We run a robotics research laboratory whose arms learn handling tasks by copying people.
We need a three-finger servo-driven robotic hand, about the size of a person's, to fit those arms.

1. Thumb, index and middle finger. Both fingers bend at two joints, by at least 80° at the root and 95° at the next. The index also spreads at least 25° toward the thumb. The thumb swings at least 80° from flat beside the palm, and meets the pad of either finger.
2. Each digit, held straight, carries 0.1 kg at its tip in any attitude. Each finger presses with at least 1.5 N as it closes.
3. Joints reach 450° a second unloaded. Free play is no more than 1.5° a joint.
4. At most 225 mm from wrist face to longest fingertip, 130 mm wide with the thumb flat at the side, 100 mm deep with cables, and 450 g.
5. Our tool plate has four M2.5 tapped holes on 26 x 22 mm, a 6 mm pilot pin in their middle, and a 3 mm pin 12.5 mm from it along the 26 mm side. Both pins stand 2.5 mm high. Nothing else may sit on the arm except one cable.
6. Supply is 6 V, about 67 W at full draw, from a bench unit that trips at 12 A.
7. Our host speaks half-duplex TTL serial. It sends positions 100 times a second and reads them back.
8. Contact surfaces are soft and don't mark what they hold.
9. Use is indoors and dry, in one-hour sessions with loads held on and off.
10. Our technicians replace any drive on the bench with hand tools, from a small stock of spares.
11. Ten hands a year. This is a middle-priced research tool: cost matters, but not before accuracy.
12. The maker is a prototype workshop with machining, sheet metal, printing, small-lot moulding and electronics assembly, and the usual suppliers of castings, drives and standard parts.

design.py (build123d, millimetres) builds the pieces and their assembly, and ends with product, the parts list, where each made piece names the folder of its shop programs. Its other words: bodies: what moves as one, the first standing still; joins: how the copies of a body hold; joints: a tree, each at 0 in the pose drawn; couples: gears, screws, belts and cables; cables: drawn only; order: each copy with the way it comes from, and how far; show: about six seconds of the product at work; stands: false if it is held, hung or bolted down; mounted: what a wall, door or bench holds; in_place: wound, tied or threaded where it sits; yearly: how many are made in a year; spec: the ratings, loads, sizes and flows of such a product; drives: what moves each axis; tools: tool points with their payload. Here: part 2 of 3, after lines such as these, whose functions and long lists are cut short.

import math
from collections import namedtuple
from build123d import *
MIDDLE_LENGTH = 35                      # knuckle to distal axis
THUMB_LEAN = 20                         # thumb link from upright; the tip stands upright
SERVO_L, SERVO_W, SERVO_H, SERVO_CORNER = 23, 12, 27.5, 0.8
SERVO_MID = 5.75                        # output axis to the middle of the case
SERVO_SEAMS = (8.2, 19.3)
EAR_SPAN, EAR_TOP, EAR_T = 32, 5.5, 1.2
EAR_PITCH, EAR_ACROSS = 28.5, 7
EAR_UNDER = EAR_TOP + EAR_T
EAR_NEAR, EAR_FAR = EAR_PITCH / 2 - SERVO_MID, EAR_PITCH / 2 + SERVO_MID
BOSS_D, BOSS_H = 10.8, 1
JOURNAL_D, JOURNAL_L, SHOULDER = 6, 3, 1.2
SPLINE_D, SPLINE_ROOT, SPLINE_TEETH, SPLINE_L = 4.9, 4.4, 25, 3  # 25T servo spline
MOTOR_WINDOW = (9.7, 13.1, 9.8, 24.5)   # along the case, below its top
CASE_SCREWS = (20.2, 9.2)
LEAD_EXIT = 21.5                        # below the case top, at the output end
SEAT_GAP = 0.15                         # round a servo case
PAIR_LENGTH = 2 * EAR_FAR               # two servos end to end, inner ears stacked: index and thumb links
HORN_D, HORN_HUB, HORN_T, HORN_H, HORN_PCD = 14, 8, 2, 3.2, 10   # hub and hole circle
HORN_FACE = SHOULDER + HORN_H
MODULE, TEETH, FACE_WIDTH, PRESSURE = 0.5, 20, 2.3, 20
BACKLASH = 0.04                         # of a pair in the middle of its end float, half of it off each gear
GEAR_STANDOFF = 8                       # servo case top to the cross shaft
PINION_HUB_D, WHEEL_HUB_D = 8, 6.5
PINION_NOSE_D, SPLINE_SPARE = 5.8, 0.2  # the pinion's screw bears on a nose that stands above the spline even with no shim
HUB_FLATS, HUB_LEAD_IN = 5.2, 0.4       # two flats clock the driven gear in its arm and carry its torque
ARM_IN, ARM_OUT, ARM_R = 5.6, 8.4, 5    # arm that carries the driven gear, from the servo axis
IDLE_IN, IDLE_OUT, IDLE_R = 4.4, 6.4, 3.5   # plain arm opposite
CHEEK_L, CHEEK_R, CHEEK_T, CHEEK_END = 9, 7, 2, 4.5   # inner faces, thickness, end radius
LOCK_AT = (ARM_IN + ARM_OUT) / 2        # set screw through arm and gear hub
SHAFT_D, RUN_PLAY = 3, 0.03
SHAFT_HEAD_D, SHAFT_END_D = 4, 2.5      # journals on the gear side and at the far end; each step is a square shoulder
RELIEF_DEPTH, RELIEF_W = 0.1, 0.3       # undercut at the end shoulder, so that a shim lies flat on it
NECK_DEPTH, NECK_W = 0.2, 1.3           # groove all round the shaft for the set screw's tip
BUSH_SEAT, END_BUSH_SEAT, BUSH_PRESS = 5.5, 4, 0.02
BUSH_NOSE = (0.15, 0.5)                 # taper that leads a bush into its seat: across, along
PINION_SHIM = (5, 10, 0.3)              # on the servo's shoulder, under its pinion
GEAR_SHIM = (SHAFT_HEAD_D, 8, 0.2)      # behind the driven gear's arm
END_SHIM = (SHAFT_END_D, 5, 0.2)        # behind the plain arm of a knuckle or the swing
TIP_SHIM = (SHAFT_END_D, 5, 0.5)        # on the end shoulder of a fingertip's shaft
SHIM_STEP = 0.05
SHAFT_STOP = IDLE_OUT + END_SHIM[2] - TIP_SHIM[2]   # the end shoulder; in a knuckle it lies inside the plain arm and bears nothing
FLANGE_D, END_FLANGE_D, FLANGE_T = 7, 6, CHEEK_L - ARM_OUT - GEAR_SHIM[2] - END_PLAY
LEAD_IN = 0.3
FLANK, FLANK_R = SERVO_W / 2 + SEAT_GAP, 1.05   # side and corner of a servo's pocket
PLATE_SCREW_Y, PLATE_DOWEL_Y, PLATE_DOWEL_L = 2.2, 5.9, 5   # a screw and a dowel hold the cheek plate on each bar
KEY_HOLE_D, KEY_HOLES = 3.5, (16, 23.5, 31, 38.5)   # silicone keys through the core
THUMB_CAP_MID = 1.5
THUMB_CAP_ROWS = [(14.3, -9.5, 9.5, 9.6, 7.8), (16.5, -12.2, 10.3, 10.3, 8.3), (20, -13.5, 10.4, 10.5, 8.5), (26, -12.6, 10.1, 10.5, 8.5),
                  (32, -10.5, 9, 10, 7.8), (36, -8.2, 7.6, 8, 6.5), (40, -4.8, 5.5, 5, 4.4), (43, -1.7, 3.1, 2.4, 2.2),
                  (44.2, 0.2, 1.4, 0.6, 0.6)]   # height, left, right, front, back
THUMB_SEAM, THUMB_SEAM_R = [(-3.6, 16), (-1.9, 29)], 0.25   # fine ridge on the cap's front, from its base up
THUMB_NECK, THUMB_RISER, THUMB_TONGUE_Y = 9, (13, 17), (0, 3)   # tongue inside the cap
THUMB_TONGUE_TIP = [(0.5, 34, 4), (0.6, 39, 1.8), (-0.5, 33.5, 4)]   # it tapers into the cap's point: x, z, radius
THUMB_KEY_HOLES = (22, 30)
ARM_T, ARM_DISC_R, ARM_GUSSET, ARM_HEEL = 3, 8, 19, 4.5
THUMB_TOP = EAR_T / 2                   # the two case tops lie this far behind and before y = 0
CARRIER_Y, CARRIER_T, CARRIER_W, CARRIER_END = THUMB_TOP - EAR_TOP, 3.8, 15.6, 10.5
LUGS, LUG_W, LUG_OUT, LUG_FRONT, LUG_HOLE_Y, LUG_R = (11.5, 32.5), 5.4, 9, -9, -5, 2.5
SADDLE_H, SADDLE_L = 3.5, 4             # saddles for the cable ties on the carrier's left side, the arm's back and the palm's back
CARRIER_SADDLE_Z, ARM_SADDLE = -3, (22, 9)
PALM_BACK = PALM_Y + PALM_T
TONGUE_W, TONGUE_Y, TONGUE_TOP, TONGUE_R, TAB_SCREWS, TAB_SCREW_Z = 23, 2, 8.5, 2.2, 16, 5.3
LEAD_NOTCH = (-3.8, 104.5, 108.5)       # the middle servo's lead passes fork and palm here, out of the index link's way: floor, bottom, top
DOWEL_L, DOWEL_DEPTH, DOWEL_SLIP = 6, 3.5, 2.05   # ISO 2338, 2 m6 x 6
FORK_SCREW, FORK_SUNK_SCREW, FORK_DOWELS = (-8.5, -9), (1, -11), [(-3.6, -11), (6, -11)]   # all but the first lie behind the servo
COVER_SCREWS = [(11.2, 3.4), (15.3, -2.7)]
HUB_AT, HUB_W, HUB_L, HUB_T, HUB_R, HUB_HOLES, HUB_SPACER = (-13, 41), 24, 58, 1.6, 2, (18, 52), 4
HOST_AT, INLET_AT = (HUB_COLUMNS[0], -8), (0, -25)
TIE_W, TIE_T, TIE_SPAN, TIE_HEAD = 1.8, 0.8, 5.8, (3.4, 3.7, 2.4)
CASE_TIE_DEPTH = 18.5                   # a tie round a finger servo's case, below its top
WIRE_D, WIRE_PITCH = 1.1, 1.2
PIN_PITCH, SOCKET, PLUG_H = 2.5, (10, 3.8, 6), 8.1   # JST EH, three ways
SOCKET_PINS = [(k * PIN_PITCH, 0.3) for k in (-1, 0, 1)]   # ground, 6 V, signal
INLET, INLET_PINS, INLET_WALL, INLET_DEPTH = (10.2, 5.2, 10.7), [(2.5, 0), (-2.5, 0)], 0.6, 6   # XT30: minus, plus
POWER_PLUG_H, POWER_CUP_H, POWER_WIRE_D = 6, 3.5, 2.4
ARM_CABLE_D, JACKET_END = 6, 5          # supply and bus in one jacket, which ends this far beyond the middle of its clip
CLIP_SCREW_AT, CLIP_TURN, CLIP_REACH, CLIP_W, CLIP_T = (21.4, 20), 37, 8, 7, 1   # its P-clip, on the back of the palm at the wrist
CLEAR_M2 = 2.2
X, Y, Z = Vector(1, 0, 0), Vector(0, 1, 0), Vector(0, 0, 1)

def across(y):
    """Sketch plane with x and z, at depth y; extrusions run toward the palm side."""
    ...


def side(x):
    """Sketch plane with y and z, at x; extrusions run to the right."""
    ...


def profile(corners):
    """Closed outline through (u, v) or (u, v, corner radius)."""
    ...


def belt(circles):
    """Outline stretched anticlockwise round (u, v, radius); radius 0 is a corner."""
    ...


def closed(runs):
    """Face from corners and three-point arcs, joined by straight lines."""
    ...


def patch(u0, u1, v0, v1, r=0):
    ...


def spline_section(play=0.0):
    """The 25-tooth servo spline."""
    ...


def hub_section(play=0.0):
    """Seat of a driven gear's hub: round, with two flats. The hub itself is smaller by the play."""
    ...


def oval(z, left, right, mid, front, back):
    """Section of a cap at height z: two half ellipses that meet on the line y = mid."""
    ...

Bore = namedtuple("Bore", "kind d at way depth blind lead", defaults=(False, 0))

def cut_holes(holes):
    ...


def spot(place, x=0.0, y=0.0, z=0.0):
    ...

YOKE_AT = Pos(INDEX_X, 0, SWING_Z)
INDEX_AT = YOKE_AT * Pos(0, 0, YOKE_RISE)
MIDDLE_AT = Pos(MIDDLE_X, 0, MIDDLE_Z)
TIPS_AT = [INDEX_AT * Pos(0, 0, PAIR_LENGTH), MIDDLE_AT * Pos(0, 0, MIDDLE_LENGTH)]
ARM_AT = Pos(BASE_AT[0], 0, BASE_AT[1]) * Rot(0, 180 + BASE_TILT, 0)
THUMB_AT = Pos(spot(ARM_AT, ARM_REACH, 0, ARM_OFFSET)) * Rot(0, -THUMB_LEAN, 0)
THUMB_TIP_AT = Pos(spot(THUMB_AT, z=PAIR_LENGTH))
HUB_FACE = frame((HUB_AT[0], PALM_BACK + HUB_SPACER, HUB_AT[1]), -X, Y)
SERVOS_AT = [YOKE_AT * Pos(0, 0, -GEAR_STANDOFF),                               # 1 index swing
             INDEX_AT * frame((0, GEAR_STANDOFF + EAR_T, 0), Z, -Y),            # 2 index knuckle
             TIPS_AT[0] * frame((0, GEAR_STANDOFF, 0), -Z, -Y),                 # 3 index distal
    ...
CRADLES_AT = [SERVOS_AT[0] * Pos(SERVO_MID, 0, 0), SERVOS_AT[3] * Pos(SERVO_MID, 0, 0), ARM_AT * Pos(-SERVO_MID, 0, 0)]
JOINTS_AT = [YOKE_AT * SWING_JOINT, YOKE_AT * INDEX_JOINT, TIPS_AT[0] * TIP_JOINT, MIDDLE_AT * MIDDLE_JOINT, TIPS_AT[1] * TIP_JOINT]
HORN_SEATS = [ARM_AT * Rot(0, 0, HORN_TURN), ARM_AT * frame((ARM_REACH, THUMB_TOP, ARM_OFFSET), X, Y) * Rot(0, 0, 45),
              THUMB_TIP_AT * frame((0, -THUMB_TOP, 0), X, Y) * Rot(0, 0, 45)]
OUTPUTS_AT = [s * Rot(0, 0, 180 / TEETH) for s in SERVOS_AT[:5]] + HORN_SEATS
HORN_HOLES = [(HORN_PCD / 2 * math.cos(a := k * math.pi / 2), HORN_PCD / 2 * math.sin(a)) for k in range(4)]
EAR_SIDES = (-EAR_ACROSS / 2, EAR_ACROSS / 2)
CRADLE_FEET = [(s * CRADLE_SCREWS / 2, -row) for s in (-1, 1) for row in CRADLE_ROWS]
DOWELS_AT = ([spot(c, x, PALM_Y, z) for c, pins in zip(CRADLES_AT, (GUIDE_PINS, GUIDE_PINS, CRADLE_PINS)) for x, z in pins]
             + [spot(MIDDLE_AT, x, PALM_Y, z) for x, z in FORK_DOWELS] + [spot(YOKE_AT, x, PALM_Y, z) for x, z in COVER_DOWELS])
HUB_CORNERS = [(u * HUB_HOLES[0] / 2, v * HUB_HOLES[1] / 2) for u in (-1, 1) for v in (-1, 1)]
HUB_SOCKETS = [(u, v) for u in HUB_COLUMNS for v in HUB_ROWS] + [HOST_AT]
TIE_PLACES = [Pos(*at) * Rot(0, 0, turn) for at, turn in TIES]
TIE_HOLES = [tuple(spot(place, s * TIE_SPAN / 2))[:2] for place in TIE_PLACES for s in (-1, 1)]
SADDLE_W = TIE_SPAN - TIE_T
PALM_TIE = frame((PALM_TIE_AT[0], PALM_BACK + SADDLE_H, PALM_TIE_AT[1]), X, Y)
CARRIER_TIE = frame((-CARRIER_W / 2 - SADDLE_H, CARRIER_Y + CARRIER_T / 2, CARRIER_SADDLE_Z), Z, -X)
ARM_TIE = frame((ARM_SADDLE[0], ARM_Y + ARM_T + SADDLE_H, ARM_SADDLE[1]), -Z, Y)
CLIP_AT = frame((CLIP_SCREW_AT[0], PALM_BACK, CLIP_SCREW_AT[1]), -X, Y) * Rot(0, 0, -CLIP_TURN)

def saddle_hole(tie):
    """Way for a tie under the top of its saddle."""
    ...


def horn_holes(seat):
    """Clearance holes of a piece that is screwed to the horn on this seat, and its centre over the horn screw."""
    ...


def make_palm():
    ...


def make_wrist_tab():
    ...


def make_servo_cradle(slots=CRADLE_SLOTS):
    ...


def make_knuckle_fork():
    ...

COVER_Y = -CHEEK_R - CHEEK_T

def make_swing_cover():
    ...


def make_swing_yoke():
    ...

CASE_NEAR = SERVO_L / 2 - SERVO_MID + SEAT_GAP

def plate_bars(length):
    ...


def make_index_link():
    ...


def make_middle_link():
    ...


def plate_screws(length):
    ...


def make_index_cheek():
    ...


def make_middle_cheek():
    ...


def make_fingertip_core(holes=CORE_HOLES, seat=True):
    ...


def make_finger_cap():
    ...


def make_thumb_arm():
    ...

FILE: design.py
CARRIER_HOLES = [*(Bore("tap", 2, (x, CARRIER_Y - rise, z), Y, CARRIER_T + rise) for x in EAR_SIDES
                   for z, rise in ((-EAR_NEAR, 0), (EAR_FAR, 0), (PAIR_LENGTH + EAR_NEAR, EAR_T))),
                 *(Bore("tap", 2, (LUG_OUT, LUG_HOLE_Y, z), -X, LUG_OUT - FLANK) for z in LUGS), saddle_hole(CARRIER_TIE)]


def make_thumb_carrier():
    half, low, high = CARRIER_W / 2, CARRIER_SADDLE_Z - SADDLE_W / 2, CARRIER_SADDLE_Z + SADDLE_W / 2
    with BuildPart() as carrier:
        with BuildSketch(across(CARRIER_Y)):
            add(profile([(-half, -CARRIER_END, 2.5), (half, -CARRIER_END, 2.5), (half, PAIR_LENGTH + CARRIER_END, 2.5), (-half, PAIR_LENGTH + CARRIER_END, 2.5),
                         (-half, high, FLANK_R), (-half - SADDLE_H, high, 0.5), (-half - SADDLE_H, low, 0.5), (-half, low, FLANK_R)]))
        extrude(amount=-CARRIER_T)
        with BuildSketch(across(CARRIER_Y)):    # raised seat: the distal servo lies one ear higher
            add(profile([(-half, PAIR_LENGTH + CASE_NEAR), (half, PAIR_LENGTH + CASE_NEAR), (half, PAIR_LENGTH + CARRIER_END, 2.5), (-half, PAIR_LENGTH + CARRIER_END, 2.5)]))
        extrude(amount=EAR_T)
        with BuildSketch(side(FLANK)):
            add([profile([(LUG_FRONT, z - LUG_W / 2, LUG_R), (CARRIER_Y + CARRIER_T, z - LUG_W / 2), (CARRIER_Y + CARRIER_T, z + LUG_W / 2), (LUG_FRONT, z + LUG_W / 2, LUG_R)]) for z in LUGS])
        extrude(amount=LUG_OUT - FLANK)
        with BuildSketch(across(CARRIER_Y)):
            with Locations((0, SERVO_MID), (0, PAIR_LENGTH - SERVO_MID)):
                RectangleRounded(2 * FLANK, SERVO_L + 2 * SEAT_GAP, FLANK_R)
        extrude(amount=-CARRIER_T, mode=Mode.SUBTRACT)
        cut_holes(CARRIER_HOLES)
    return carrier.part


THUMB_CORE_Y = HORN_FACE - THUMB_TOP
THUMB_KEYS = [Bore("drill", KEY_HOLE_D, (0, THUMB_TONGUE_Y[0], z), Y, THUMB_TONGUE_Y[1] - THUMB_TONGUE_Y[0]) for z in THUMB_KEY_HOLES]
THUMB_CORE_HOLES = horn_holes(THUMB_TIP_AT.inverse() * HORN_SEATS[2]) + THUMB_KEYS


def make_thumb_core(holes=THUMB_CORE_HOLES):
    half = THUMB_NECK / 2
    with BuildPart() as core:
        with BuildSketch(across(THUMB_CORE_Y)):
            add(belt([(0, 0, HORN_D / 2), (half, THUMB_RISER[0], 0), (-half, THUMB_RISER[0], 0)]))
        extrude(amount=-ARM_T)
        with BuildSketch(across(THUMB_TONGUE_Y[0])):
            add(patch(-half, half, *THUMB_RISER))
        extrude(amount=THUMB_TONGUE_Y[0] - THUMB_CORE_Y - ARM_T)
        with BuildSketch(across(THUMB_TONGUE_Y[0])):
            add(belt([(-half, THUMB_RISER[0], 0), (half, THUMB_RISER[0], 0), *THUMB_TONGUE_TIP]))
        extrude(amount=THUMB_TONGUE_Y[0] - THUMB_TONGUE_Y[1])
        cut_holes(holes)
    return core.part


def thumb_skin():
    """Outside of the pointed thumb cap."""
    with BuildPart() as skin:
        body = loft([oval(z, left, right, THUMB_CAP_MID, front, back) for z, left, right, front, back in THUMB_CAP_ROWS])
        low, high = (Vector(x, THUMB_CAP_MID, z) for x, z in THUMB_SEAM)
        on_front = [min((hit[0] for hit in body.find_intersection_points(Axis(low + (high - low) * k / 6, Y))), key=lambda p: p.Y) for k in range(7)]
        path = Edge.make_spline([p + Y * THUMB_SEAM_R / 3 for p in on_front])
        with BuildSketch(Plane(path @ 0, z_dir=path % 0)):
            Circle(THUMB_SEAM_R)
        sweep(path=path)
    return skin.part


def make_thumb_cap():
    with BuildPart() as cap:
        add(thumb_skin())
        add(make_thumb_core(THUMB_KEYS), mode=Mode.SUBTRACT)
    return cap.part


# ================================================================ turned pieces
SHAFT_ENDS = (-CHEEK_L - CHEEK_T, CHEEK_R + CHEEK_T)


def shaft_outline():
    """(radius, z) from the small end back. The head's shoulder stops on the end face of the gear's hub. The end shoulder bears a fingertip's shim,
    which runs on the flange of the end bush and is the tip's stop toward its pinion."""
    end, body, head = ((d - RUN_PLAY) / 2 for d in (SHAFT_END_D, SHAFT_D, SHAFT_HEAD_D))
    back, front = SHAFT_ENDS
    relief, neck = end - RELIEF_DEPTH, NECK_W / 2
    return [(end - LEAD_IN, front), (end, front - LEAD_IN), (end, SHAFT_STOP + RELIEF_W), (relief, SHAFT_STOP + RELIEF_W / 2), (relief, SHAFT_STOP), (body, SHAFT_STOP),
            (body, neck + NECK_DEPTH - LOCK_AT), (body - NECK_DEPTH, neck - LOCK_AT), (body - NECK_DEPTH, -neck - LOCK_AT), (body, -neck - NECK_DEPTH - LOCK_AT),
            (body, -ARM_OUT), (head, -ARM_OUT), (head, back + LEAD_IN), (head - LEAD_IN, back)]


def make_cross_shaft():
    with BuildPart() as shaft:
        with BuildSketch(Plane.XZ):
            add(profile([(0, SHAFT_ENDS[1]), *shaft_outline(), (0, SHAFT_ENDS[0])]))
        revolve(axis=Axis.Z)
    return shaft.part


def bush(bore, seat, flange, outer_lead):
    """The bore is chamfered at the flange, and at the outer end too where a shaft comes in there."""
    r, mouth = (seat + BUSH_PRESS) / 2, bore / 2 + LEAD_IN
    outer = [(bore / 2, LEAD_IN - CHEEK_T), (mouth, -CHEEK_T)] if outer_lead else [(bore / 2, -CHEEK_T)]
    with BuildPart() as part:
        with BuildSketch(Plane.XZ):
            add(profile([*outer, (r - BUSH_NOSE[0], -CHEEK_T), (r, BUSH_NOSE[1] - CHEEK_T), (r, 0), (flange / 2, 0), (flange / 2, FLANGE_T),
                         (mouth, FLANGE_T), (bore / 2, FLANGE_T - LEAD_IN)]))
        revolve(axis=Axis.Z)
    return part.part


def make_gear_bush():
    return bush(SHAFT_HEAD_D, BUSH_SEAT, FLANGE_D, True)


def make_end_bush():
    return bush(SHAFT_END_D, END_BUSH_SEAT, END_FLANGE_D, False)


def make_hub_board():
    with BuildPart() as board:
        with BuildSketch():
            RectangleRounded(HUB_W, HUB_L, HUB_R)
            with Locations(*HUB_CORNERS, *TIE_HOLES):
                Circle(CLEAR_M2 / 2, mode=Mode.SUBTRACT)
            with Locations(*HUB_SOCKETS), Locations(*SOCKET_PINS):
                Circle(0.475, mode=Mode.SUBTRACT)
            with Locations(INLET_AT), Locations(*INLET_PINS):
                Circle(0.9, mode=Mode.SUBTRACT)
        extrude(amount=HUB_T)
    return board.part


# ================================================================ bought pieces
def make_servo_case():
    left, right = SERVO_MID - SERVO_L / 2, SERVO_MID + SERVO_L / 2
    with BuildPart() as case:
        with BuildSketch():
            add(patch(left, right, -SERVO_W / 2, SERVO_W / 2, SERVO_CORNER))
        extrude(amount=-SERVO_H)
        chamfer(case.faces().filter_by(Axis.Z).edges(), 0.3)
        with BuildSketch(*(Plane.XY.offset(-z) for z in SERVO_SEAMS)):   # seams of top, middle shell and bottom
            add(patch(left - 1, right + 1, -SERVO_W, SERVO_W))
            add(patch(left + 0.2, right - 0.2, 0.2 - SERVO_W / 2, SERVO_W / 2 - 0.2, SERVO_CORNER), mode=Mode.SUBTRACT)
        extrude(amount=0.25, mode=Mode.SUBTRACT)
        with BuildSketch(Plane.XY.offset(-EAR_TOP)):
            with Locations((SERVO_MID, 0)):
                RectangleRounded(EAR_SPAN, SERVO_W, 1.5)
                with GridLocations(EAR_PITCH, EAR_ACROSS, 2, 2):
                    Circle(CLEAR_M2 / 2, mode=Mode.SUBTRACT)
        extrude(amount=-EAR_T)
        u0, u1, top, bottom = MOTOR_WINDOW
        with BuildSketch(Plane.XY.offset(-top)):   # the motor can shows through a window in each flank
            add(patch(u0, u1, -SERVO_W, SERVO_W))
            with Locations(((u0 + u1) / 2, 0)):
                Circle(SERVO_W / 2 - 0.3, mode=Mode.SUBTRACT)
        extrude(amount=top - bottom, mode=Mode.SUBTRACT)
        corners = [(SERVO_MID + u * CASE_SCREWS[0] / 2, v * CASE_SCREWS[1] / 2) for u in (-1, 1) for v in (-1, 1)]
        with BuildSketch(Plane.XY.offset(-SERVO_H)):   # four case screws, sunk in the corners
            with Locations(*corners):
                Circle(1.7)
                Circle(1.2, mode=Mode.SUBTRACT)
        extrude(amount=1, mode=Mode.SUBTRACT)
        with BuildSketch(Plane.XY.offset(-SERVO_H)):
            with Locations(*corners):
                Rectangle(1.4, 0.35)
                Rectangle(0.35, 1.4)
        extrude(amount=0.5, mode=Mode.SUBTRACT)
        with BuildSketch(side(left)):                  # lead outlet
            with Locations((0, -LEAD_EXIT)):
                RectangleRounded(5, 2.2, 0.6)
        extrude(amount=-0.4)
        with BuildSketch():
            Circle(BOSS_D / 2)
        extrude(amount=BOSS_H)
        chamfer(case.faces().sort_by(Axis.Z)[-1].edges(), LEAD_IN)
        cut_holes([Bore("drill", JOURNAL_D + 0.04, (0, 0, BOSS_H), -Z, BOSS_H + JOURNAL_L)])
    return case.part


OUTPUT_THREAD = 6


def make_servo_output():
    with BuildPart() as output:
        with BuildSketch(Plane.XY.offset(-JOURNAL_L)):
            Circle(JOURNAL_D / 2)
        extrude(amount=JOURNAL_L + SHOULDER)
        with BuildSketch(Plane.XY.offset(SHOULDER)):
            add(spline_section())
        extrude(amount=SPLINE_L)
        cut_holes([Bore("drill", 2, (0, 0, SHOULDER + SPLINE_L), -Z, OUTPUT_THREAD)])
    return output.part


def make_horn():
    with BuildPart() as horn:
        with BuildSketch(Plane.XY.offset(SHOULDER)):
            Circle(HORN_HUB / 2)
        extrude(amount=HORN_H)
        with BuildSketch(Plane.XY.offset(HORN_FACE)):
            Circle(HORN_D / 2)
            with Locations(*HORN_HOLES):
                Circle(1, mode=Mode.SUBTRACT)
        extrude(amount=-HORN_T)
        with BuildSketch():
            add(spline_section(0.01))
        extrude(amount=HORN_FACE, mode=Mode.SUBTRACT)
    return horn.part


PITCH_R = MODULE * TEETH / 2
CONE = PITCH_R * math.sqrt(2)
TOE = 1 - FACE_WIDTH / CONE
GEAR_FRONT = TOE * (PITCH_R + 1.25 * MODULE / math.sqrt(2))   # front face, from the apex
PINION_BACK = GEAR_STANDOFF - SHOULDER - PINION_SHIM[2]
PINION_FRONT = PINION_BACK - SPLINE_L - SPLINE_SPARE


def mitre_gear(hub_d, hub_end):
    """Straight mitre gear with its apex at the origin and a tooth on x; the flanks are involutes of the back cone."""
    def heel(height):
        return Vector(PITCH_R + height / math.sqrt(2), -PITCH_R + height / math.sqrt(2))

    def flank(r, sign):
        def involute(a):
            return math.tan(a) - a
        pressure = math.radians(PRESSURE)
        angle = (math.pi * MODULE / 4 + BACKLASH / 4) / CONE + involute(math.acos(min(CONE * math.cos(pressure) / r, 1))) - involute(pressure)
        return Vector(r * math.cos(angle) - CONE, sign * r * math.sin(angle))
    root, base, tip = CONE - 1.25 * MODULE, CONE * math.cos(math.radians(PRESSURE)), CONE + 1.3 * MODULE
    gap = closed([[flank(root, -1)], [flank(r, -1) for r in (base, CONE, tip)], [flank(r, 1) for r in (tip, CONE, base)], [flank(root, 1)]])
    gap = Plane((PITCH_R, 0, -PITCH_R), x_dir=(1, 0, 1), z_dir=(-1, 0, 1)) * gap
    back = heel((PITCH_R - ARM_IN) * math.sqrt(2))
    with BuildPart() as gear:
        with BuildSketch(Plane.XZ):
            add(closed([[p] for p in (Vector(0, -hub_end), Vector(hub_d / 2, -hub_end), Vector(hub_d / 2, -ARM_IN), back, heel(MODULE), heel(MODULE) * TOE,
                                      Vector(heel(-1.25 * MODULE).X * TOE - 0.1, -GEAR_FRONT), Vector(0, -GEAR_FRONT))]))
        revolve(axis=Axis.Z)
        space = loft([scale(gap, f, about=(0, 0, 0), mode=Mode.PRIVATE).face() for f in (1.05, TOE - 0.05)], ruled=True, mode=Mode.PRIVATE)
        with PolarLocations(0, TEETH, start_angle=180 / TEETH):
            add(space, mode=Mode.SUBTRACT)
    return gear.part


def make_pinion(longer=0.0):
    """Its hub stands on a shim, over the servo's spline. The index knuckle's is longer by one ear, as that servo lies so much further back."""
    hub_end = PINION_BACK + longer
    with BuildPart() as pinion:
        add(mitre_gear(PINION_HUB_D, hub_end))
        with BuildSketch(Plane.XY.offset(-GEAR_FRONT)):
            Circle(PINION_NOSE_D / 2)
        extrude(amount=GEAR_FRONT - PINION_FRONT)
        with BuildSketch(Plane.XY.offset(-hub_end)):
            add(spline_section(0.01))
        extrude(amount=SPLINE_L + SPLINE_SPARE, mode=Mode.SUBTRACT)
        cut_holes([Bore("drill", CLEAR_M2, (0, 0, 0), -Z, hub_end)])
    return pinion.part


def make_joint_gear():
    """The hub is tapped right across, so it fits its arm either way round."""
    with BuildPart() as gear:
        add(mitre_gear(WHEEL_HUB_D, ARM_OUT))
        with BuildSketch(Plane.XY.offset(-ARM_OUT)):
            Circle(WHEEL_HUB_D)
            add(hub_section(RUN_PLAY), mode=Mode.SUBTRACT)
        extrude(amount=ARM_OUT - ARM_IN, mode=Mode.SUBTRACT)
        chamfer(gear.faces().sort_by(Axis.Z)[0].edges(), HUB_LEAD_IN)
        cut_holes([Bore("drill", SHAFT_D, (0, 0, -ARM_OUT), Z, ARM_OUT, False, LEAD_IN), Bore("drill", 1.6, (-WHEEL_HUB_D, 0, -LOCK_AT), X, 2 * WHEEL_HUB_D)])
    return gear.part


def make_shim(bore, outside, thickness):
    with BuildPart() as shim:
        with BuildSketch():
            Circle(outside / 2)
            Circle(bore / 2, mode=Mode.SUBTRACT)
        extrude(amount=thickness)
    return shim.part


def make_screw(head, length):
    """M2 screw: "pan" ISO 7045, "cap" ISO 4762, "sunk" ISO 10642, or the servo's wafer-head "horn" screw."""
    rim = {"pan": [(1, 0), (2, 0), (2, 0.9, 1), (1.2, 1.6, 1), (0, 1.6)], "cap": [(1, 0), (1.9, 0), (1.9, 1.8), (1.7, 2), (0, 2)],
           "sunk": [(1, -1.24), (2.24, 0), (0, 0)], "horn": [(1, 0), (2.9, 0), (2.9, 0.5), (2, 1), (0, 1)]}[head]
    with BuildPart() as screw:
        with BuildSketch(Plane.XZ):
            add(profile([(0, -length), (0.76, -length), (1, 0.24 - length), *rim]))
        revolve(axis=Axis.Z)
        with BuildSketch(Plane.XY.offset(rim[-1][1])):
            if head in ("pan", "horn"):
                Rectangle(2, 0.5)
                Rectangle(0.5, 2)
            else:
                RegularPolygon(0.75 if head == "cap" else 0.65, 6, major_radius=False)
        extrude(amount=-0.6 if head == "horn" else -1, mode=Mode.SUBTRACT)
    return screw.part


def make_clip_screw():
    """ISO 7045 M3 x 6."""
    with BuildPart() as screw:
        with BuildSketch(Plane.XZ):
            add(profile([(0, -6), (1.15, -6), (1.5, -5.65), (1.5, 0), (2.8, 0), (2.8, 1.3, 1.5), (1.6, 2.4, 1.5), (0, 2.4)]))
        revolve(axis=Axis.Z)
        with BuildSketch(Plane.XY.offset(2.4)):
            Rectangle(3, 0.7)
            Rectangle(0.7, 3)
        extrude(amount=-1.5, mode=Mode.SUBTRACT)
    return screw.part


SET_SCREW_L = 3


def make_set_screw():
    with BuildPart() as screw:
        with BuildSketch(Plane.XZ):
            add(profile([(0, -SET_SCREW_L), (0.6, -SET_SCREW_L), (0.8, 0.2 - SET_SCREW_L), (0.8, 0), (0, 0)]))
        revolve(axis=Axis.Z)
        with BuildSketch():
            RegularPolygon(0.35, 6, major_radius=False)
        extrude(amount=-0.8, mode=Mode.SUBTRACT)
    return screw.part


def make_dowel(length):
    with BuildPart() as dowel:
        Cylinder(1, length, align=(Align.CENTER, Align.CENTER, Align.MIN))
        chamfer(dowel.edges().filter_by(GeomType.CIRCLE), 0.2)
    return dowel.part


def make_hub_spacer():
    with BuildPart() as spacer:
        with BuildSketch():
            Circle(2)
            Circle(CLEAR_M2 / 2, mode=Mode.SUBTRACT)
        extrude(amount=HUB_SPACER)
    return spacer.part


def make_cable_tie(leads):
    """Drawn tight through the hub board or a saddle, and over so many leads; its tail is cut off."""
    half, top = SADDLE_W / 2, leads * WIRE_PITCH
    with BuildPart() as tie:
        with BuildSketch(across(0)):
            add(patch(-half - TIE_T, half + TIE_T, -HUB_T - TIE_T, top + TIE_T, TIE_T + 0.2))
            add(patch(-half, half, -HUB_T, top, 0.2), mode=Mode.SUBTRACT)
        extrude(amount=TIE_W / 2, both=True)
        with Locations((0, 0, top)):
            Box(*TIE_HEAD, align=(Align.CENTER, Align.CENTER, Align.MIN))
    return tie.part


def make_case_tie():
    """Drawn tight round a servo's case and the leads that lie side by side on one flank."""
    u, v, leads = SERVO_L / 2 - SERVO_CORNER, SERVO_W / 2 - SERVO_CORNER, 2.5 * WIRE_PITCH

    def loop(out):
        corner, wire, flank = SERVO_CORNER + out, WIRE_PITCH / 2 + out, -(SERVO_W + WIRE_PITCH) / 2
        return belt([(-u, v, corner), (-u, -v, corner), (-leads, flank, wire), (leads, flank, wire), (u, -v, corner), (u, v, corner)])
    with BuildPart() as tie:
        with BuildSketch():
            add(loop(TIE_T))
            add(loop(0), mode=Mode.SUBTRACT)
        extrude(amount=TIE_W / 2, both=True)
        with Locations((0, SERVO_W / 2, 0)):
            Box(TIE_HEAD[0], TIE_HEAD[2], TIE_HEAD[1], align=(Align.CENTER, Align.MIN, Align.CENTER))
    return tie.part


CLIP_CENTRE = (CLIP_REACH, ARM_CABLE_D / 2 + CLIP_T)


def make_cable_clip():
    """P-clip, shut: its origin is under its screw, and the cable runs along y."""
    with BuildPart() as clip:
        with BuildSketch(across(0)):
            add(patch(-CLIP_W / 2, CLIP_REACH, 0, 2 * CLIP_T))
            with Locations(CLIP_CENTRE):
                Circle(ARM_CABLE_D / 2 + CLIP_T - 0.05)
                Circle(ARM_CABLE_D / 2, mode=Mode.SUBTRACT)
        extrude(amount=CLIP_W / 2, both=True)
        cut_holes([Bore("drill", 3.4, (0, 0, 0), Z, 2 * CLIP_T)])
    return clip.part


SOCKET_WALL, SOCKET_FLOOR, SOCKET_KEY, PLUG_GRIP = 0.5, 1.5, 3.4, 0.02

def plug_section(grip=0.0):
    """The plug's body, with the rib that keys it in the slot of the socket."""
    u, v, key = SOCKET[0] / 2 - SOCKET_WALL + grip, SOCKET[1] / 2 - SOCKET_WALL + grip, SOCKET_KEY / 2
    return profile([(-u, -v), (u, -v), (u, v), (key, v), (key, v + SOCKET_WALL), (-key, v + SOCKET_WALL), (-key, v), (-u, v)])


def make_bus_socket():
    with BuildPart() as socket:
        Box(*SOCKET, align=(Align.CENTER, Align.CENTER, Align.MIN))
        with BuildSketch(Plane.XY.offset(SOCKET_FLOOR)):
            add(plug_section())
        extrude(amount=SOCKET[2], mode=Mode.SUBTRACT)
        with BuildSketch():
            with Locations(*SOCKET_PINS):
                Rectangle(0.5, 0.5)
        extrude(amount=-HUB_T - 0.4)
    return socket.part


def make_bus_plug():
    with BuildPart() as plug:
        with BuildSketch(Plane.XY.offset(SOCKET_FLOOR)):
            add(plug_section(PLUG_GRIP))
        extrude(amount=PLUG_H - SOCKET_FLOOR)
        with BuildSketch(Plane.XY.offset(PLUG_H)):
            Rectangle(*SOCKET[:2])
        extrude(amount=-0.8)
    return plug.part


def inlet_section(less=0.0):
    """The XT30's outline, keyed by its one round end."""
    u, v = INLET[0] / 2 - less, INLET[1] / 2 - less
    return profile([(-u, -v, 0.2), (u, -v, v - 0.2), (u, v, v - 0.2), (-u, v, 0.2)])


def make_power_inlet():
    with BuildPart() as inlet:
        with BuildSketch():
            add(inlet_section())
        extrude(amount=INLET[2])
        with BuildSketch(Plane.XY.offset(INLET[2])):
            add(inlet_section(INLET_WALL))
            with Locations(*INLET_PINS):
                Circle(1, mode=Mode.SUBTRACT)
        extrude(amount=-INLET_DEPTH, mode=Mode.SUBTRACT)
        with BuildSketch():
            with Locations(*INLET_PINS):
                Circle(0.8)
        extrude(amount=-HUB_T - 0.4)
    return inlet.part


def make_power_plug():
    """Its origin is on the inlet's rim. The solder cups are sleeved."""
    with BuildPart() as plug:
        with BuildSketch():
            add(inlet_section(INLET_WALL + 0.1))
            with Locations(*INLET_PINS):
                Circle(1 - PLUG_GRIP, mode=Mode.SUBTRACT)
        extrude(amount=0.2 - INLET_DEPTH)
        with BuildSketch():
            add(inlet_section())
        extrude(amount=POWER_PLUG_H)
        with BuildSketch(Plane.XY.offset(POWER_PLUG_H)):
            with Locations(*INLET_PINS):
                Circle(1.6)
        extrude(amount=POWER_CUP_H)
    return plug.part


# ================================================================ fasteners
def facing(place, x, y, z, way):
    """A screw with its head toward "way", on a piece at this place."""
    return place * Location(Plane((x, y, z), z_dir=way))


def ear_screws(servo, along, z, way):
    return [facing(SERVOS_AT[servo - 1], along, y, z, way) for y in EAR_SIDES]


# M2 x 4: ears of the palm servos, from above, 1 to 12; outer ear of the knuckle servo, 13 and 14
SCREWS_4 = [s for n in (1, 4, 6) for along in (-EAR_NEAR, EAR_FAR) for s in ear_screws(n, along, -EAR_TOP, Z)] + ear_screws(2, -EAR_NEAR, -EAR_UNDER, -Z)
# M2 x 5: horns, 1 to 12; lower ear of the thumb, 13 and 14
SCREWS_5 = [seat * Pos(u, v, HORN_FACE + ARM_T) for seat in HORN_SEATS for u, v in HORN_HOLES] + ear_screws(7, -EAR_NEAR, -EAR_UNDER, -Z)
# M2 x 6: index ears, 1 to 4; middle ears, 5 to 8; thumb ears, 9 to 12
SCREWS_6 = [s for n, along in ((2, EAR_FAR), (3, -EAR_NEAR), (5, EAR_FAR), (5, -EAR_NEAR), (8, EAR_FAR), (8, -EAR_NEAR)) for s in ear_screws(n, along, -EAR_UNDER, -Z)]
# M2 x 8: cradles, 1 to 12; fork, 13; hub, 14 to 17
SCREWS_8 = ([facing(c, x, SERVO_W / 2, z, -Y) for c in CRADLES_AT for x, z in CRADLE_FEET] + [facing(MIDDLE_AT, FORK_SCREW[0], SERVO_W / 2, FORK_SCREW[1], -Y)]
            + [HUB_FACE * Pos(u, v, HUB_T) for u, v in HUB_CORNERS])
SUNK_SCREWS = ([facing(at, *p, -X) for at, length in ((INDEX_AT, PAIR_LENGTH), (MIDDLE_AT, MIDDLE_LENGTH)) for p in plate_screws(length)]
               + [facing(MIDDLE_AT, FORK_SUNK_SCREW[0], SERVO_W / 2, FORK_SUNK_SCREW[1], -Y)])
PINIONS_AT = [o * Pos(0, 0, GEAR_STANDOFF + (EAR_T if n == 1 else 0)) for n, o in enumerate(OUTPUTS_AT[:5])]
KNUCKLES, TIPS = (1, 2, 4), (3, 5)      # geared joints with two arms, and with one
OUTPUT_SCREWS = [p * Pos(0, 0, -PINION_FRONT) for p in PINIONS_AT] + [seat * Pos(0, 0, HORN_FACE) for seat in HORN_SEATS]
SOCKETS_AT = [HUB_FACE * Pos(u, v, HUB_T) for u, v in HUB_SOCKETS]
INLET_FACE = HUB_FACE * Pos(*INLET_AT, HUB_T)
PLATE_DOWELS_AT = [facing(at, -CHEEK_L - CHEEK_T, PLATE_DOWEL_Y, z, X) for at, length in ((INDEX_AT, PAIR_LENGTH), (MIDDLE_AT, MIDDLE_LENGTH)) for z in plate_bars(length)]
HUB_TIES_AT = [HUB_FACE * Pos(0, 0, HUB_T) * place for place in TIE_PLACES]
LEAD_TIES_AT = [PALM_TIE, THUMB_AT * CARRIER_TIE, ARM_AT * ARM_TIE]
CASE_TIES_AT = [SERVOS_AT[n - 1] * Pos(SERVO_MID, 0, -CASE_TIE_DEPTH) for n in (2, 5)]

if __name__ == "__main__":
    cradle, core, cap, shaft = make_servo_cradle(), make_fingertip_core(), make_finger_cap(), make_cross_shaft()
    case, output, horn, pinion, gear = make_servo_case(), make_servo_output(), make_horn(), make_pinion(), make_joint_gear()
    gear_bush, end_bush, dowel, spacer, socket, plug = make_gear_bush(), make_end_bush(), make_dowel(DOWEL_L), make_hub_spacer(), make_bus_socket(), make_bus_plug()
    cap_screw = {length: make_screw("cap", length) for length in (4, 6, 8, 12, 22)}
    pan, sunk, wafer, set_screw = make_screw("pan", 5), make_screw("sunk", 6), make_screw("horn", 5), make_set_screw()
    pinion_shim, gear_shim, end_shim, tip_shim = (make_shim(*size) for size in (PINION_SHIM, GEAR_SHIM, END_SHIM, TIP_SHIM))
    plate_dowel, hub_tie, lead_tie, case_tie = make_dowel(PLATE_DOWEL_L), make_cable_tie(3), make_cable_tie(2), make_case_tie()
    assembly = Compound(children=[
        Location() * make_palm(),  # Palm-1
        Location() * make_wrist_tab(),  # Wrist tab-1
        *[at * cradle for at in CRADLES_AT],  # Servo cradle
        MIDDLE_AT * make_knuckle_fork(),  # Knuckle fork-1
        YOKE_AT * make_swing_cover(),  # Swing cover-1
        YOKE_AT * make_swing_yoke(),  # Swing yoke-1
        INDEX_AT * make_index_link(),  # Index link-1
        INDEX_AT * make_index_cheek(),  # Index cheek-1
        MIDDLE_AT * make_middle_link(),  # Middle link-1
        MIDDLE_AT * make_middle_cheek(),  # Middle cheek-1
        *[at * core for at in TIPS_AT],  # Fingertip core
        *[at * cap for at in TIPS_AT],  # Finger cap
        ARM_AT * make_thumb_arm(),  # Thumb arm-1
        THUMB_AT * make_thumb_carrier(),  # Thumb carrier-1
        THUMB_TIP_AT * make_thumb_core(),  # Thumb core-1
        THUMB_TIP_AT * make_thumb_cap(),  # Thumb cap-1
        *[at * shaft for at in JOINTS_AT],  # Cross shaft
        *[at * Pos(0, 0, -CHEEK_L) * gear_bush for at in JOINTS_AT],  # Gear bush
        *[at * Pos(0, 0, CHEEK_R) * Rot(180, 0, 0) * end_bush for at in JOINTS_AT],  # End bush
        *[at * case for at in SERVOS_AT],  # Servo case
        *[at * output for at in OUTPUTS_AT],  # Servo output
        *[at * horn for at in HORN_SEATS],  # Servo horn
        *[at * wafer for at in OUTPUT_SCREWS],  # Output screw
        *[PINIONS_AT[n - 1] * pinion for n in (1, 3, 4, 5)],  # Mitre pinion
        PINIONS_AT[1] * make_pinion(EAR_T),  # Long mitre pinion-1
        *[at * gear for at in JOINTS_AT],  # Mitre gear
        *[at * Pos(0, 0, SHOULDER) * pinion_shim for at in OUTPUTS_AT[:5]],  # Pinion shim
        *[at * Pos(0, 0, -ARM_OUT - GEAR_SHIM[2]) * gear_shim for at in JOINTS_AT],  # Gear shim
        *[JOINTS_AT[n - 1] * Pos(0, 0, IDLE_OUT) * end_shim for n in KNUCKLES],  # End shim
        *[JOINTS_AT[n - 1] * Pos(0, 0, SHAFT_STOP) * tip_shim for n in TIPS],  # Tip shim
        *[facing(at, (SHAFT_D - RUN_PLAY) / 2 - NECK_DEPTH + SET_SCREW_L, 0, -LOCK_AT, X) * set_screw for at in JOINTS_AT],  # Set screw
        *[facing(Pos(at), 0, DOWEL_DEPTH, 0, -Y) * dowel for at in DOWELS_AT],  # Dowel
        *[at * plate_dowel for at in PLATE_DOWELS_AT],  # Cheek dowel
        *[at * cap_screw[4] for at in SCREWS_4],  # Screw M2x4
        *[at * pan for at in SCREWS_5],  # Screw M2x5
        *[at * cap_screw[6] for at in SCREWS_6],  # Screw M2x6
        *[at * cap_screw[8] for at in SCREWS_8],  # Screw M2x8
        *[facing(YOKE_AT, x, COVER_Y, z, -Y) * cap_screw[22] for x, z in COVER_SCREWS],  # Cover screw
        *[at * sunk for at in SUNK_SCREWS],  # Countersunk screw
        *[facing(Location(), s * TAB_SCREWS / 2, TONGUE_Y, TAB_SCREW_Z, -Y) * cap_screw[12] for s in (-1, 1)],  # Wrist screw
        HUB_FACE * make_hub_board(),  # Hub board-1
        *[HUB_FACE * Pos(u, v, -HUB_SPACER) * spacer for u, v in HUB_CORNERS],  # Hub spacer
        *[at * socket for at in SOCKETS_AT],  # Bus socket
        *[at * plug for at in SOCKETS_AT],  # Bus plug
        INLET_FACE * make_power_inlet(),  # Power inlet-1
        INLET_FACE * Pos(0, 0, INLET[2]) * make_power_plug(),  # Power plug-1
        CLIP_AT * make_cable_clip(),  # Cable clip-1
        CLIP_AT * Pos(0, 0, 2 * CLIP_T) * make_clip_screw(),  # Clip screw-1
        *[at * hub_tie for at in HUB_TIES_AT],  # Cable tie
        *[at * lead_tie for at in LEAD_TIES_AT],  # Lead tie
        *[at * case_tie for at in CASE_TIES_AT],  # Case tie
    ])


# ================================================================ wiring
WIRES = ("white rubber", "black rubber", "black rubber")   # signal, 6 V, ground
Station = namedtuple("Station", "body at way side", defaults=(None, None))   # "way" and "side" are set where a lead is held


def on(body, place, *points):
    return [Station(body, spot(place, *p)) for p in points]


def on_palm(*points):
    return on("palm", Location(), *points)


def tied(body, place, layer):
    """A lead lies flat under the cable tie at this place."""
    tie = Plane(place)
    return [Station(body, spot(place, 0, y, (layer + 0.5) * WIRE_PITCH), tie.y_dir, tie.x_dir) for y in (-TIE_HEAD[1] / 2, TIE_W / 2)]


def on_case(body, place, row):
    """A lead lies on a servo's flank under the tie round its case, in the upper or lower row (1 or -1)."""
    tie = Plane(place)
    return [Station(body, spot(place, row * 1.5 * WIRE_PITCH, -(SERVO_W + WIRE_PITCH) / 2, z), tie.z_dir, tie.x_dir) for z in (-TIE_W / 2, TIE_W / 2)]


def in_notch():
    """The middle servo's lead lies flat on the floor of its notch, across fork and palm."""
    return [Station("palm", Vector(LEAD_NOTCH[0] - WIRE_D, y, LEAD_NOTCH[2] - 1.5 * WIRE_PITCH), Y, Z) for y in (SERVO_W / 2, PALM_BACK)]


def headings(stations):
    return [((s.at - stations[k - 1].at).normalized() + (stations[k + 1].at - s.at).normalized()).normalized() if s.way is None else s.way for k, s in enumerate(stations)]


def cable(d, finish, stations):
    return {"d": d, "finish": finish, "through": [[s.body, list(s.at), list(way)] for s, way in zip(stations, headings(stations))]}


def in_clip(along, u=0.0, v=0.0):
    """A place in the arm cable where it runs through its clip."""
    return Station("palm", spot(CLIP_AT, CLIP_CENTRE[0] + u, along, CLIP_CENTRE[1] + v), Plane(CLIP_AT).y_dir)


def power_core(finish, u, route, pin):
    """From the end of the arm cable's jacket to a solder cup of the power plug."""
    return cable(POWER_WIRE_D, finish, [in_clip(JACKET_END, u), *route, Station("palm", spot(INLET_FACE, *INLET_PINS[pin], INLET[2] + POWER_PLUG_H + POWER_CUP_H), -Y)])


def bus_core(finish, v, route, pin):
    """From the end of the arm cable's jacket to the plug in the host's socket."""
    return cable(WIRE_D, finish, [in_clip(JACKET_END, 0, v), *route, Station("palm", spot(SOCKETS_AT[-1], SOCKET_PINS[pin][0], 0, PLUG_H), -Y)])


def lead(n, body, route, socket):
    """The three wires of servo n, side by side along a route to the plug in this hub socket."""
    outlet = Plane(SERVOS_AT[n - 1] * Pos(SERVO_MID - SERVO_L / 2 - 0.4, 0, -LEAD_EXIT))
    stations = [Station(body, outlet.origin, -outlet.x_dir, outlet.y_dir), *route, Station("palm", spot(SOCKETS_AT[socket - 1], z=PLUG_H), -Y, X)]
    ways, sides, held = headings(stations), [X] * len(stations), len(stations) - 1
    for k in reversed(range(held)):   # carried back from the plug without twist, then turned evenly to suit each place that holds it
        sides[k] = sides[k + 1] - (ways[k + 1] + ways[k]) * (sides[k + 1].dot(ways[k]) / (1 + ways[k + 1].dot(ways[k])))
        if stations[k].side is not None:
            twist = (sides[k].get_signed_angle(stations[k].side, ways[k]) + 90) % 180 - 90
            for j in range(k, held):
                sides[j] = sides[j].rotate(Axis((0, 0, 0), ways[j]), twist * (held - j) / (held - k))
            held = k
    spreads = [v * WIRE_PITCH for v in sides[:-1]] + [X * PIN_PITCH]
    return [{"d": WIRE_D, "finish": finish, "through": [[s.body, list(s.at + v * (k - 1)), list(way)] for s, v, way in zip(stations, spreads, ways)]}
            for k, finish in enumerate(WIRES)]


# A lead that moves is tied to its own link first, so no flexing reaches the servo's outlet. From there it hangs free to the next tie, with a loop that
# pays out for the whole range of the joints between. The loops lie behind the palm; they are drawn as if fast to the palm
cables = [
    *lead(1, "palm", on_palm((-30.5, -0.5, 55), (-34, 0.5, 49.5), (-33.5, 6, 44.5), (-31, 15.5, 44.5), (-32, 30.5, 49.5), (-26.5, 39.5, 54), (-21, 37.5, 56.5)), 5),
    *lead(2, "index link", on("index link", INDEX_AT, (3, 33, -11.5), (8.5, 37, -9), (10, 35.5, 0.5)) + on_case("index link", CASE_TIES_AT[0], -1)
          + on("index link", INDEX_AT, (8.5, 21, 0.5), (6, 21, -10))
          + on_palm((-21, 23, 81.5), (-36, 23, 76.5), (-40.5, 28.5, 74), (-36, 34.5, 73), (-19.5, 31, 79), (-14, 27, 76.5)) + tied("palm", HUB_TIES_AT[0], 2)
          + on_palm((-12, 27, 62.5), (-11, 39.5, 66), (-8.5, 45.5, 51.5), (-11.5, 40.5, 46.5)), 3),
    *lead(3, "index link", on("index link", INDEX_AT, (0, 31.5, 50.5), (0, 36, 51.5), (0.5, 40.5, 46), (2, 40.5, 24), (9, 36, 11)) + on_case("index link", CASE_TIES_AT[0], 1)
          + on("index link", INDEX_AT, (10, 19.5, 4.5), (7, 17.5, -10.5))
          + on_palm((-21, 18.5, 80), (-35.5, 19, 73), (-39.5, 25.5, 71), (-36, 30.5, 72), (-21.5, 29, 78), (-15, 25, 75.5)) + tied("palm", HUB_TIES_AT[0], 1)
          + on_palm((-14, 25.5, 62), (-16.5, 38, 61.5), (-18, 40, 55.5), (-18.5, 36, 51.5)), 6),
    *lead(4, "palm", on_palm((-4.3, -0.3, 92.1), (-6, -0.6, 96.7), (-5.9, 1.4, 104.6)) + in_notch()
          + on_palm((-1.5, 21, 107), (8, 21.5, 105.5)) + tied("palm", LEAD_TIES_AT[0], 0) + on_palm((11.5, 20.5, 84), (5.5, 24, 72.5), (-3, 36, 64), (-5.5, 35.5, 59.5)), 1),
    *lead(5, "middle link", on("middle link", MIDDLE_AT, (-2.5, 32.5, 46.5), (-7.5, 36.5, 44), (-9, 33.5, 32)) + on_case("middle link", CASE_TIES_AT[1], 0)
          + on("middle link", MIDDLE_AT, (-10, 19, 25.5))
          + on_palm((-4, 20, 132), (-6, 30, 121.5), (5, 38, 120), (13, 35, 115.5), (13.5, 25.5, 105.5)) + tied("palm", LEAD_TIES_AT[0], 1)
          + on_palm((8, 22.5, 86), (-4.5, 22, 81.5), (-12.5, 22.5, 76)) + tied("palm", HUB_TIES_AT[0], 0)
          + on_palm((-11.5, 25.5, 60.5), (-11.5, 35.5, 61), (-10, 39, 56.5), (-8.5, 36.5, 52)), 2),
    *lead(6, "palm", on_palm((-13, -1, 47), (-20.5, -3.5, 45), (-28, -4.5, 43.5), (-35, -2.5, 45), (-38.5, 4, 47.5), (-36.5, 16.5, 46.5), (-32.5, 27, 41)) + tied("palm", HUB_TIES_AT[1], 2)
          + on_palm((-16.5, 27, 32.5), (-18, 37, 30.5), (-19, 39.5, 36), (-19, 36.5, 39.5)), 8),
    *lead(7, "thumb link", on("thumb link", THUMB_AT, (1.5, -19, -14), (-0.5, -14.5, -18), (-6, -11.5, -16), (-11, -10.5, -6)) + tied("thumb link", LEAD_TIES_AT[1], 0)
          + on("thumb link", THUMB_AT, (-11, 9.5, -1.5)) + on("thumb arm", ARM_AT, (39.5, 14.5, 12.5), (31, 13, 9)) + tied("thumb arm", LEAD_TIES_AT[2], 0)
          + on_palm((-32.5, 18, 25.5), (-26, 29, 20.5), (-24.5, 37.5, 25.5), (-31.5, 35.5, 31.5), (-32.5, 26.5, 32)) + tied("palm", HUB_TIES_AT[1], 0)
          + on_palm((-13.5, 27.5, 31.5), (-14, 36, 32.5), (-12.5, 38, 36), (-10, 36, 39)), 4),
    *lead(8, "thumb link", on("thumb link", THUMB_AT, (-2, -20.5, 50.5), (-5.5, -16.5, 50.5), (-8.5, -13, 43.5), (-8, -13.5, 19), (-8.5, -19, 1.5), (-15.5, -21.5, -6), (-18, -16.5, -8), (-13.5, -8.5, -4))
          + tied("thumb link", LEAD_TIES_AT[1], 1) + on("thumb link", THUMB_AT, (-12.5, 9.5, -2.5)) + on("thumb arm", ARM_AT, (40.5, 17.5, 13), (31, 15, 9)) + tied("thumb arm", LEAD_TIES_AT[2], 1)
          + on_palm((-34, 17.5, 28), (-29.5, 30, 24), (-26, 43.5, 27.5), (-30, 40.5, 36.5), (-31, 26.5, 33.5)) + tied("palm", HUB_TIES_AT[1], 1)
          + on_palm((-15.5, 27.5, 29.5), (-16.5, 37.5, 31), (-18, 41.5, 38.5), (-18.5, 36.5, 44)), 7),
    cable(ARM_CABLE_D, "black rubber", [Station("palm", Vector(21.5, in_clip(0).at.Y, 0), Z), in_clip(-CLIP_W / 2), in_clip(JACKET_END)]),
    power_core("black rubber", -1.25, on_palm((6, 26.5, 27), (2.5, 46, 23), (-8.5, 51.5, 17.5)), 0),
    power_core("red rubber", 1.25, on_palm((5, 26, 24.5), (5, 47, 18.5), (-4.5, 50, 16.5)), 1),
    bus_core("black rubber", 2, on_palm((8, 28.5, 25), (4, 36, 30.5), (-2.5, 35.5, 33)), 0),
    bus_core("white rubber", -2, on_palm((7, 22, 28), (1.5, 34.5, 34), (-6, 37.5, 34)), 2),
]


# ================================================================ product
def copies(piece, *numbers):
    return [f"{piece}-{n}" for n in numbers]


def run(piece, first, last):
    return copies(piece, *range(first, last + 1))


def put(names, way=None, travel=None, path=None):
    step = {"put": [names] if isinstance(names, str) else names}
    if way is not None:
        step.update({"from": list(way), "travel": travel})
    if path:
        step["path"] = [list(move) for move in path]
    return step


def shaft_way(n):
    return Plane(SERVOS_AT[n - 1]).z_dir


def servo(n):
    return [f"Servo case-{n}", f"Servo output-{n}"]


PINIONS = dict(enumerate(["Mitre pinion-1", "Long mitre pinion-1", *run("Mitre pinion", 2, 4)], 1))   # by servo
FAR_SHIMS = dict(zip(KNUCKLES + TIPS, run("End shim", 1, 3) + run("Tip shim", 1, 2)))              # by joint


def rotor(n):
    return [f"Servo output-{n}", f"Pinion shim-{n}", PINIONS[n], f"Output screw-{n}"]


def axle(n):
    return [f"Mitre gear-{n}", f"Cross shaft-{n}", f"Set screw-{n}", f"Gear shim-{n}", FAR_SHIMS[n]]


def geared_servo(n):
    """Servo n with its pinion screwed on over a shim."""
    way = shaft_way(n)
    return [put(servo(n)), put(f"Pinion shim-{n}", way, 8), put(PINIONS[n], way, 8), put(f"Output screw-{n}", way, 10)]


def palm_drive(n, k):
    """Servo n screwed to cradle k."""
    return [put(f"Servo cradle-{k}", Y, 18), put(run("Screw M2x4", 4 * k - 3, 4 * k), shaft_way(n), 16)]


def shims(n):
    """The two shims of joint n, one from each end."""
    way = Plane(JOINTS_AT[n - 1]).z_dir
    return [put(f"Gear shim-{n}", -way, 6), put(FAR_SHIMS[n], way, 6)]


def fingertip(k, n):
    """Core k in its cap, with gear, shaft and shims of joint n."""
    return {"group": f"tip {k}", "steps": [put(f"Fingertip core-{k}"), put(f"Finger cap-{k}", Z, 35),   # the cap is cast in place, not pulled on
                                           put(f"Mitre gear-{n}", X, 20), put(f"Cross shaft-{n}", -X, 25),
                                           put(f"Set screw-{n}", -Z, 8), *shims(n)]}


BASE_WAY = shaft_way(6)
ALUMINIUM = {"material": "aluminium 6061-T6", "finish": "aluminium"}
SILICONE = {"material": "silicone", "finish": "#6f858c plastic"}   # Shore 5A
BRONZE = {"material": "phosphor bronze", "finish": "bronze"}
SERVO = "Feetech HLS3606M bus servo 6 V 1.4 A 0.59 N m with driver and magnetic encoder"
RATED, STALL, SPEED = 0.2, 0.59, 450    # at the servo's shaft; rated torque and speed are those of a kindred servo
MITRE_EFFICIENCY = 0.9                  # mesh and bushes
# The brass teeth (Lewis at mid-face: radius 4.19, module 0.42, Y 0.35) bear 150 MPa for good and yield at 350, which is 0.49 N m. So the host sends a current limit with each position:
# - A geared servo grips and holds with RATED (0.47 A): 142 MPa at the root, and 620 on the flanks, which bed in from 590 and go on denting from 810.
#   Pushed back, it gives way at RATED over the square of its own efficiency (0.7 at worst): 0.41 N m, 290 MPa.
# - It gets GEARED_LIMIT (0.83 A, 250 MPa), the ceiling stored in it, only while it speeds up or slows down in free travel.
# - While the thumb is opposed to a finger, its three servos get only the current that asks RATED of that finger's joints in that pose:
#   about 3 N in a pinch, or at the thumb base 0.17 N m against the index and 0.1 against the middle finger.
# There is no slip clutch: a knock that is faster than a servo can give way still bends teeth, and the gears are spare parts.
GEARED_LIMIT = 0.35
GEAR = f"mitre gear in drawn brass CuZn39Pb3 R500, module {MODULE}, {TEETH} teeth"
AXES = [("index swing", "palm", "index yoke", YOKE_AT, Y, [-33, 7]), ("index knuckle", "index yoke", "index link", INDEX_AT, X, [0, 90]),
        ("index distal", "index link", "index tip", TIPS_AT[0], X, [0, 110]), ("middle knuckle", "palm", "middle link", MIDDLE_AT, X, [0, 90]),
        ("middle distal", "middle link", "middle tip", TIPS_AT[1], X, [0, 110]), ("thumb base", "palm", "thumb arm", ARM_AT, -BASE_WAY, [0, 90]),
        ("thumb proximal", "thumb arm", "thumb link", THUMB_AT, Y, [-25, 45]), ("thumb distal", "thumb link", "thumb tip", THUMB_TIP_AT, Y, [-THUMB_LEAN, 70])]
# The ranges are software limits. The index swings 40 degrees in all, mostly outward: inward, the middle finger's fork is in its way.
# Side by side, the two caps touch at 1.3 degrees inward and pinch like chopsticks, with about 2 N; the rest of the inward swing is for fingers that are bent past each other.
PINION_DRIVES = [("palm", 1), ("index link", 1), ("index link", -1), ("palm", -1), ("middle link", -1)]   # body of the servo, turns of the pinion per turn of the joint

product = {
    "name": "Three-finger servo hand",
    "yearly": 10,
    "pieces": {
        **{name: {"folder": name.lower().replace(" ", "_"), **stuff} for stuff, names in (
            (ALUMINIUM, ("Palm", "Wrist tab", "Servo cradle", "Knuckle fork", "Swing cover", "Swing yoke", "Index link", "Index cheek", "Middle link", "Middle cheek",
                         "Fingertip core", "Thumb arm", "Thumb carrier", "Thumb core")),
            (SILICONE, ("Finger cap", "Thumb cap")), (BRONZE, ("Gear bush", "End bush")),
            ({"material": "stainless steel 303", "finish": "stainless steel"}, ("Cross shaft",)),
            ({"material": "FR4", "finish": "green plastic"}, ("Hub board",))) for name in names},
        "Servo case": {"bought": SERVO, "finish": "black plastic", "grams": 18},   # mass estimated; its middle shell is red aluminium
        "Servo output": {"bought": SERVO, "finish": "steel", "material": "steel", "grams": 1,
                         "threads": [{"male": False, "d": 2, "pitch": 0.4, "from": [0, 0, SHOULDER + SPLINE_L], "to": [0, 0, SHOULDER + SPLINE_L - OUTPUT_THREAD]}]},
        "Servo horn": {"bought": "round aluminium servo horn 14 mm, 25T spline, 4 x M2", "finish": "black paint", "material": "aluminium", "grams": 0.8,
                       "threads": [{"male": False, "d": 2, "pitch": 0.4, "from": [u, v, HORN_FACE], "to": [u, v, HORN_FACE - HORN_T]} for u, v in HORN_HOLES]},
        "Output screw": {"bought": "wafer-head servo horn screw M2x5", "finish": "steel", "material": "steel", "grams": 0.25,
                         "threads": [{"male": True, "d": 2, "pitch": 0.4, "from": [0, 0, 0], "to": [0, 0, -5]}]},
        # Stock mitre gears, their hubs and bores finished to order
        "Mitre pinion": {"bought": f"{GEAR}, 25T servo spline bore", "finish": "brass", "material": "brass", "grams": 1},
        "Long mitre pinion": {"bought": f"{GEAR}, long hub, 25T servo spline bore", "finish": "brass", "material": "brass", "grams": 1.4},
        "Mitre gear": {"bought": f"{GEAR}, bore {SHAFT_D} chamfered {LEAD_IN} at most, hub {WHEEL_HUB_D} with two flats, tapped M1.6", "finish": "brass", "material": "brass", "grams": 1.2,
                       "threads": [{"male": False, "d": 1.6, "pitch": 0.35, "from": [s * WHEEL_HUB_D / 2, 0, -LOCK_AT], "to": [s * SHAFT_D / 2, 0, -LOCK_AT]} for s in (1, -1)]},
        **{name: {"bought": f"{kind} {bore} x {outside} x {thickness}, from a set in steps of {SHIM_STEP}", "finish": "steel", "material": "steel"}
           for name, kind, (bore, outside, thickness) in (("Pinion shim", "DIN 988 shim washer", PINION_SHIM), ("Gear shim", "DIN 988 shim washer", GEAR_SHIM),
                                                          ("End shim", "precision shim washer", END_SHIM), ("Tip shim", "precision shim washer", TIP_SHIM))},
        "Set screw": {"bought": "ISO4026 M1.6x3"},
        "Dowel": {"bought": f"ISO2338 2x{DOWEL_L}"},
        "Cheek dowel": {"bought": f"ISO2338 2x{PLATE_DOWEL_L}"},
        **{f"Screw M2x{length}": {"bought": f"ISO4762 M2x{length}", "finish": "stainless steel"} for length in (4, 6, 8)},
        "Screw M2x5": {"bought": "ISO7045 M2x5", "finish": "stainless steel"},
        "Cover screw": {"bought": "ISO4762 M2x22", "finish": "stainless steel"},
        "Countersunk screw": {"bought": "ISO10642 M2x6", "finish": "stainless steel"},
        "Wrist screw": {"bought": "ISO4762 M2x12", "finish": "stainless steel"},
        "Hub spacer": {"bought": f"nylon spacer for M2, 4 x {HUB_SPACER}", "finish": "white plastic", "material": "PA6", "grams": 0.03},
        "Clip screw": {"bought": "ISO7045 M3x6", "finish": "stainless steel"},
        "Bus socket": {"bought": "JST B3B-EH-A socket, 3 ways, 3 A", "finish": "white plastic", "material": "PA6", "grams": 0.25},
        "Bus plug": {"bought": "JST EHR-3 plug, 3 ways, 3 A, crimped to its lead", "finish": "white plastic", "material": "PA6", "grams": 0.2},
        **{name: {"bought": "nylon cable tie 1.8 x 100", "finish": "black plastic", "material": "PA6", "grams": grams}
           for name, grams in (("Cable tie", 0.06), ("Lead tie", 0.06), ("Case tie", 0.15))},
        "Cable clip": {"bought": f"nylon P-clip for a {ARM_CABLE_D} mm cable, M3", "finish": "black plastic", "material": "PA6", "grams": 0.3},
        "Power plug": {"bought": "Amass XT30U-F cable plug, 2 poles, 15 A", "finish": "yellow plastic", "material": "PA6", "grams": 1},
        "Power inlet": {"bought": "Amass XT30UPB-M board connector, 2 poles, 15 A", "finish": "yellow plastic", "material": "PA6", "grams": 0.9},
    },
    "bodies": {
        "palm": ["Palm-1"],
        "index yoke": ["Swing yoke-1", *axle(1), *axle(2)],
        "index link": ["Index link-1", "Index cheek-1", *copies("Servo case", 2, 3), *copies("Gear bush", 2, 3), *copies("End bush", 2, 3),
                       *run("Screw M2x4", 13, 14), *run("Screw M2x6", 1, 4), *run("Countersunk screw", 1, 2), *run("Cheek dowel", 1, 2), "Case tie-1"],
        "index tip": ["Fingertip core-1", "Finger cap-1", *axle(3)],
        "middle link": ["Middle link-1", "Middle cheek-1", "Servo case-5", "Gear bush-5", "End bush-5", *axle(4), *run("Screw M2x6", 5, 8), *run("Countersunk screw", 3, 4),
                        *run("Cheek dowel", 3, 4), "Case tie-2"],
        "middle tip": ["Fingertip core-2", "Finger cap-2", *axle(5)],
        "thumb arm": ["Thumb arm-1", *copies("Servo output", 6, 7), *copies("Output screw", 6, 7), *copies("Servo horn", 1, 2), *run("Screw M2x5", 1, 8), "Lead tie-3"],
        "thumb link": ["Thumb carrier-1", *copies("Servo case", 7, 8), *run("Screw M2x5", 13, 14), *run("Screw M2x6", 9, 12), "Lead tie-2"],
        "thumb tip": ["Thumb core-1", "Thumb cap-1", "Servo output-8", "Output screw-8", "Servo horn-3", *run("Screw M2x5", 9, 12)],
        **{f"{AXES[n - 1][0]} pinion": rotor(n) for n in range(1, 6)},
    },
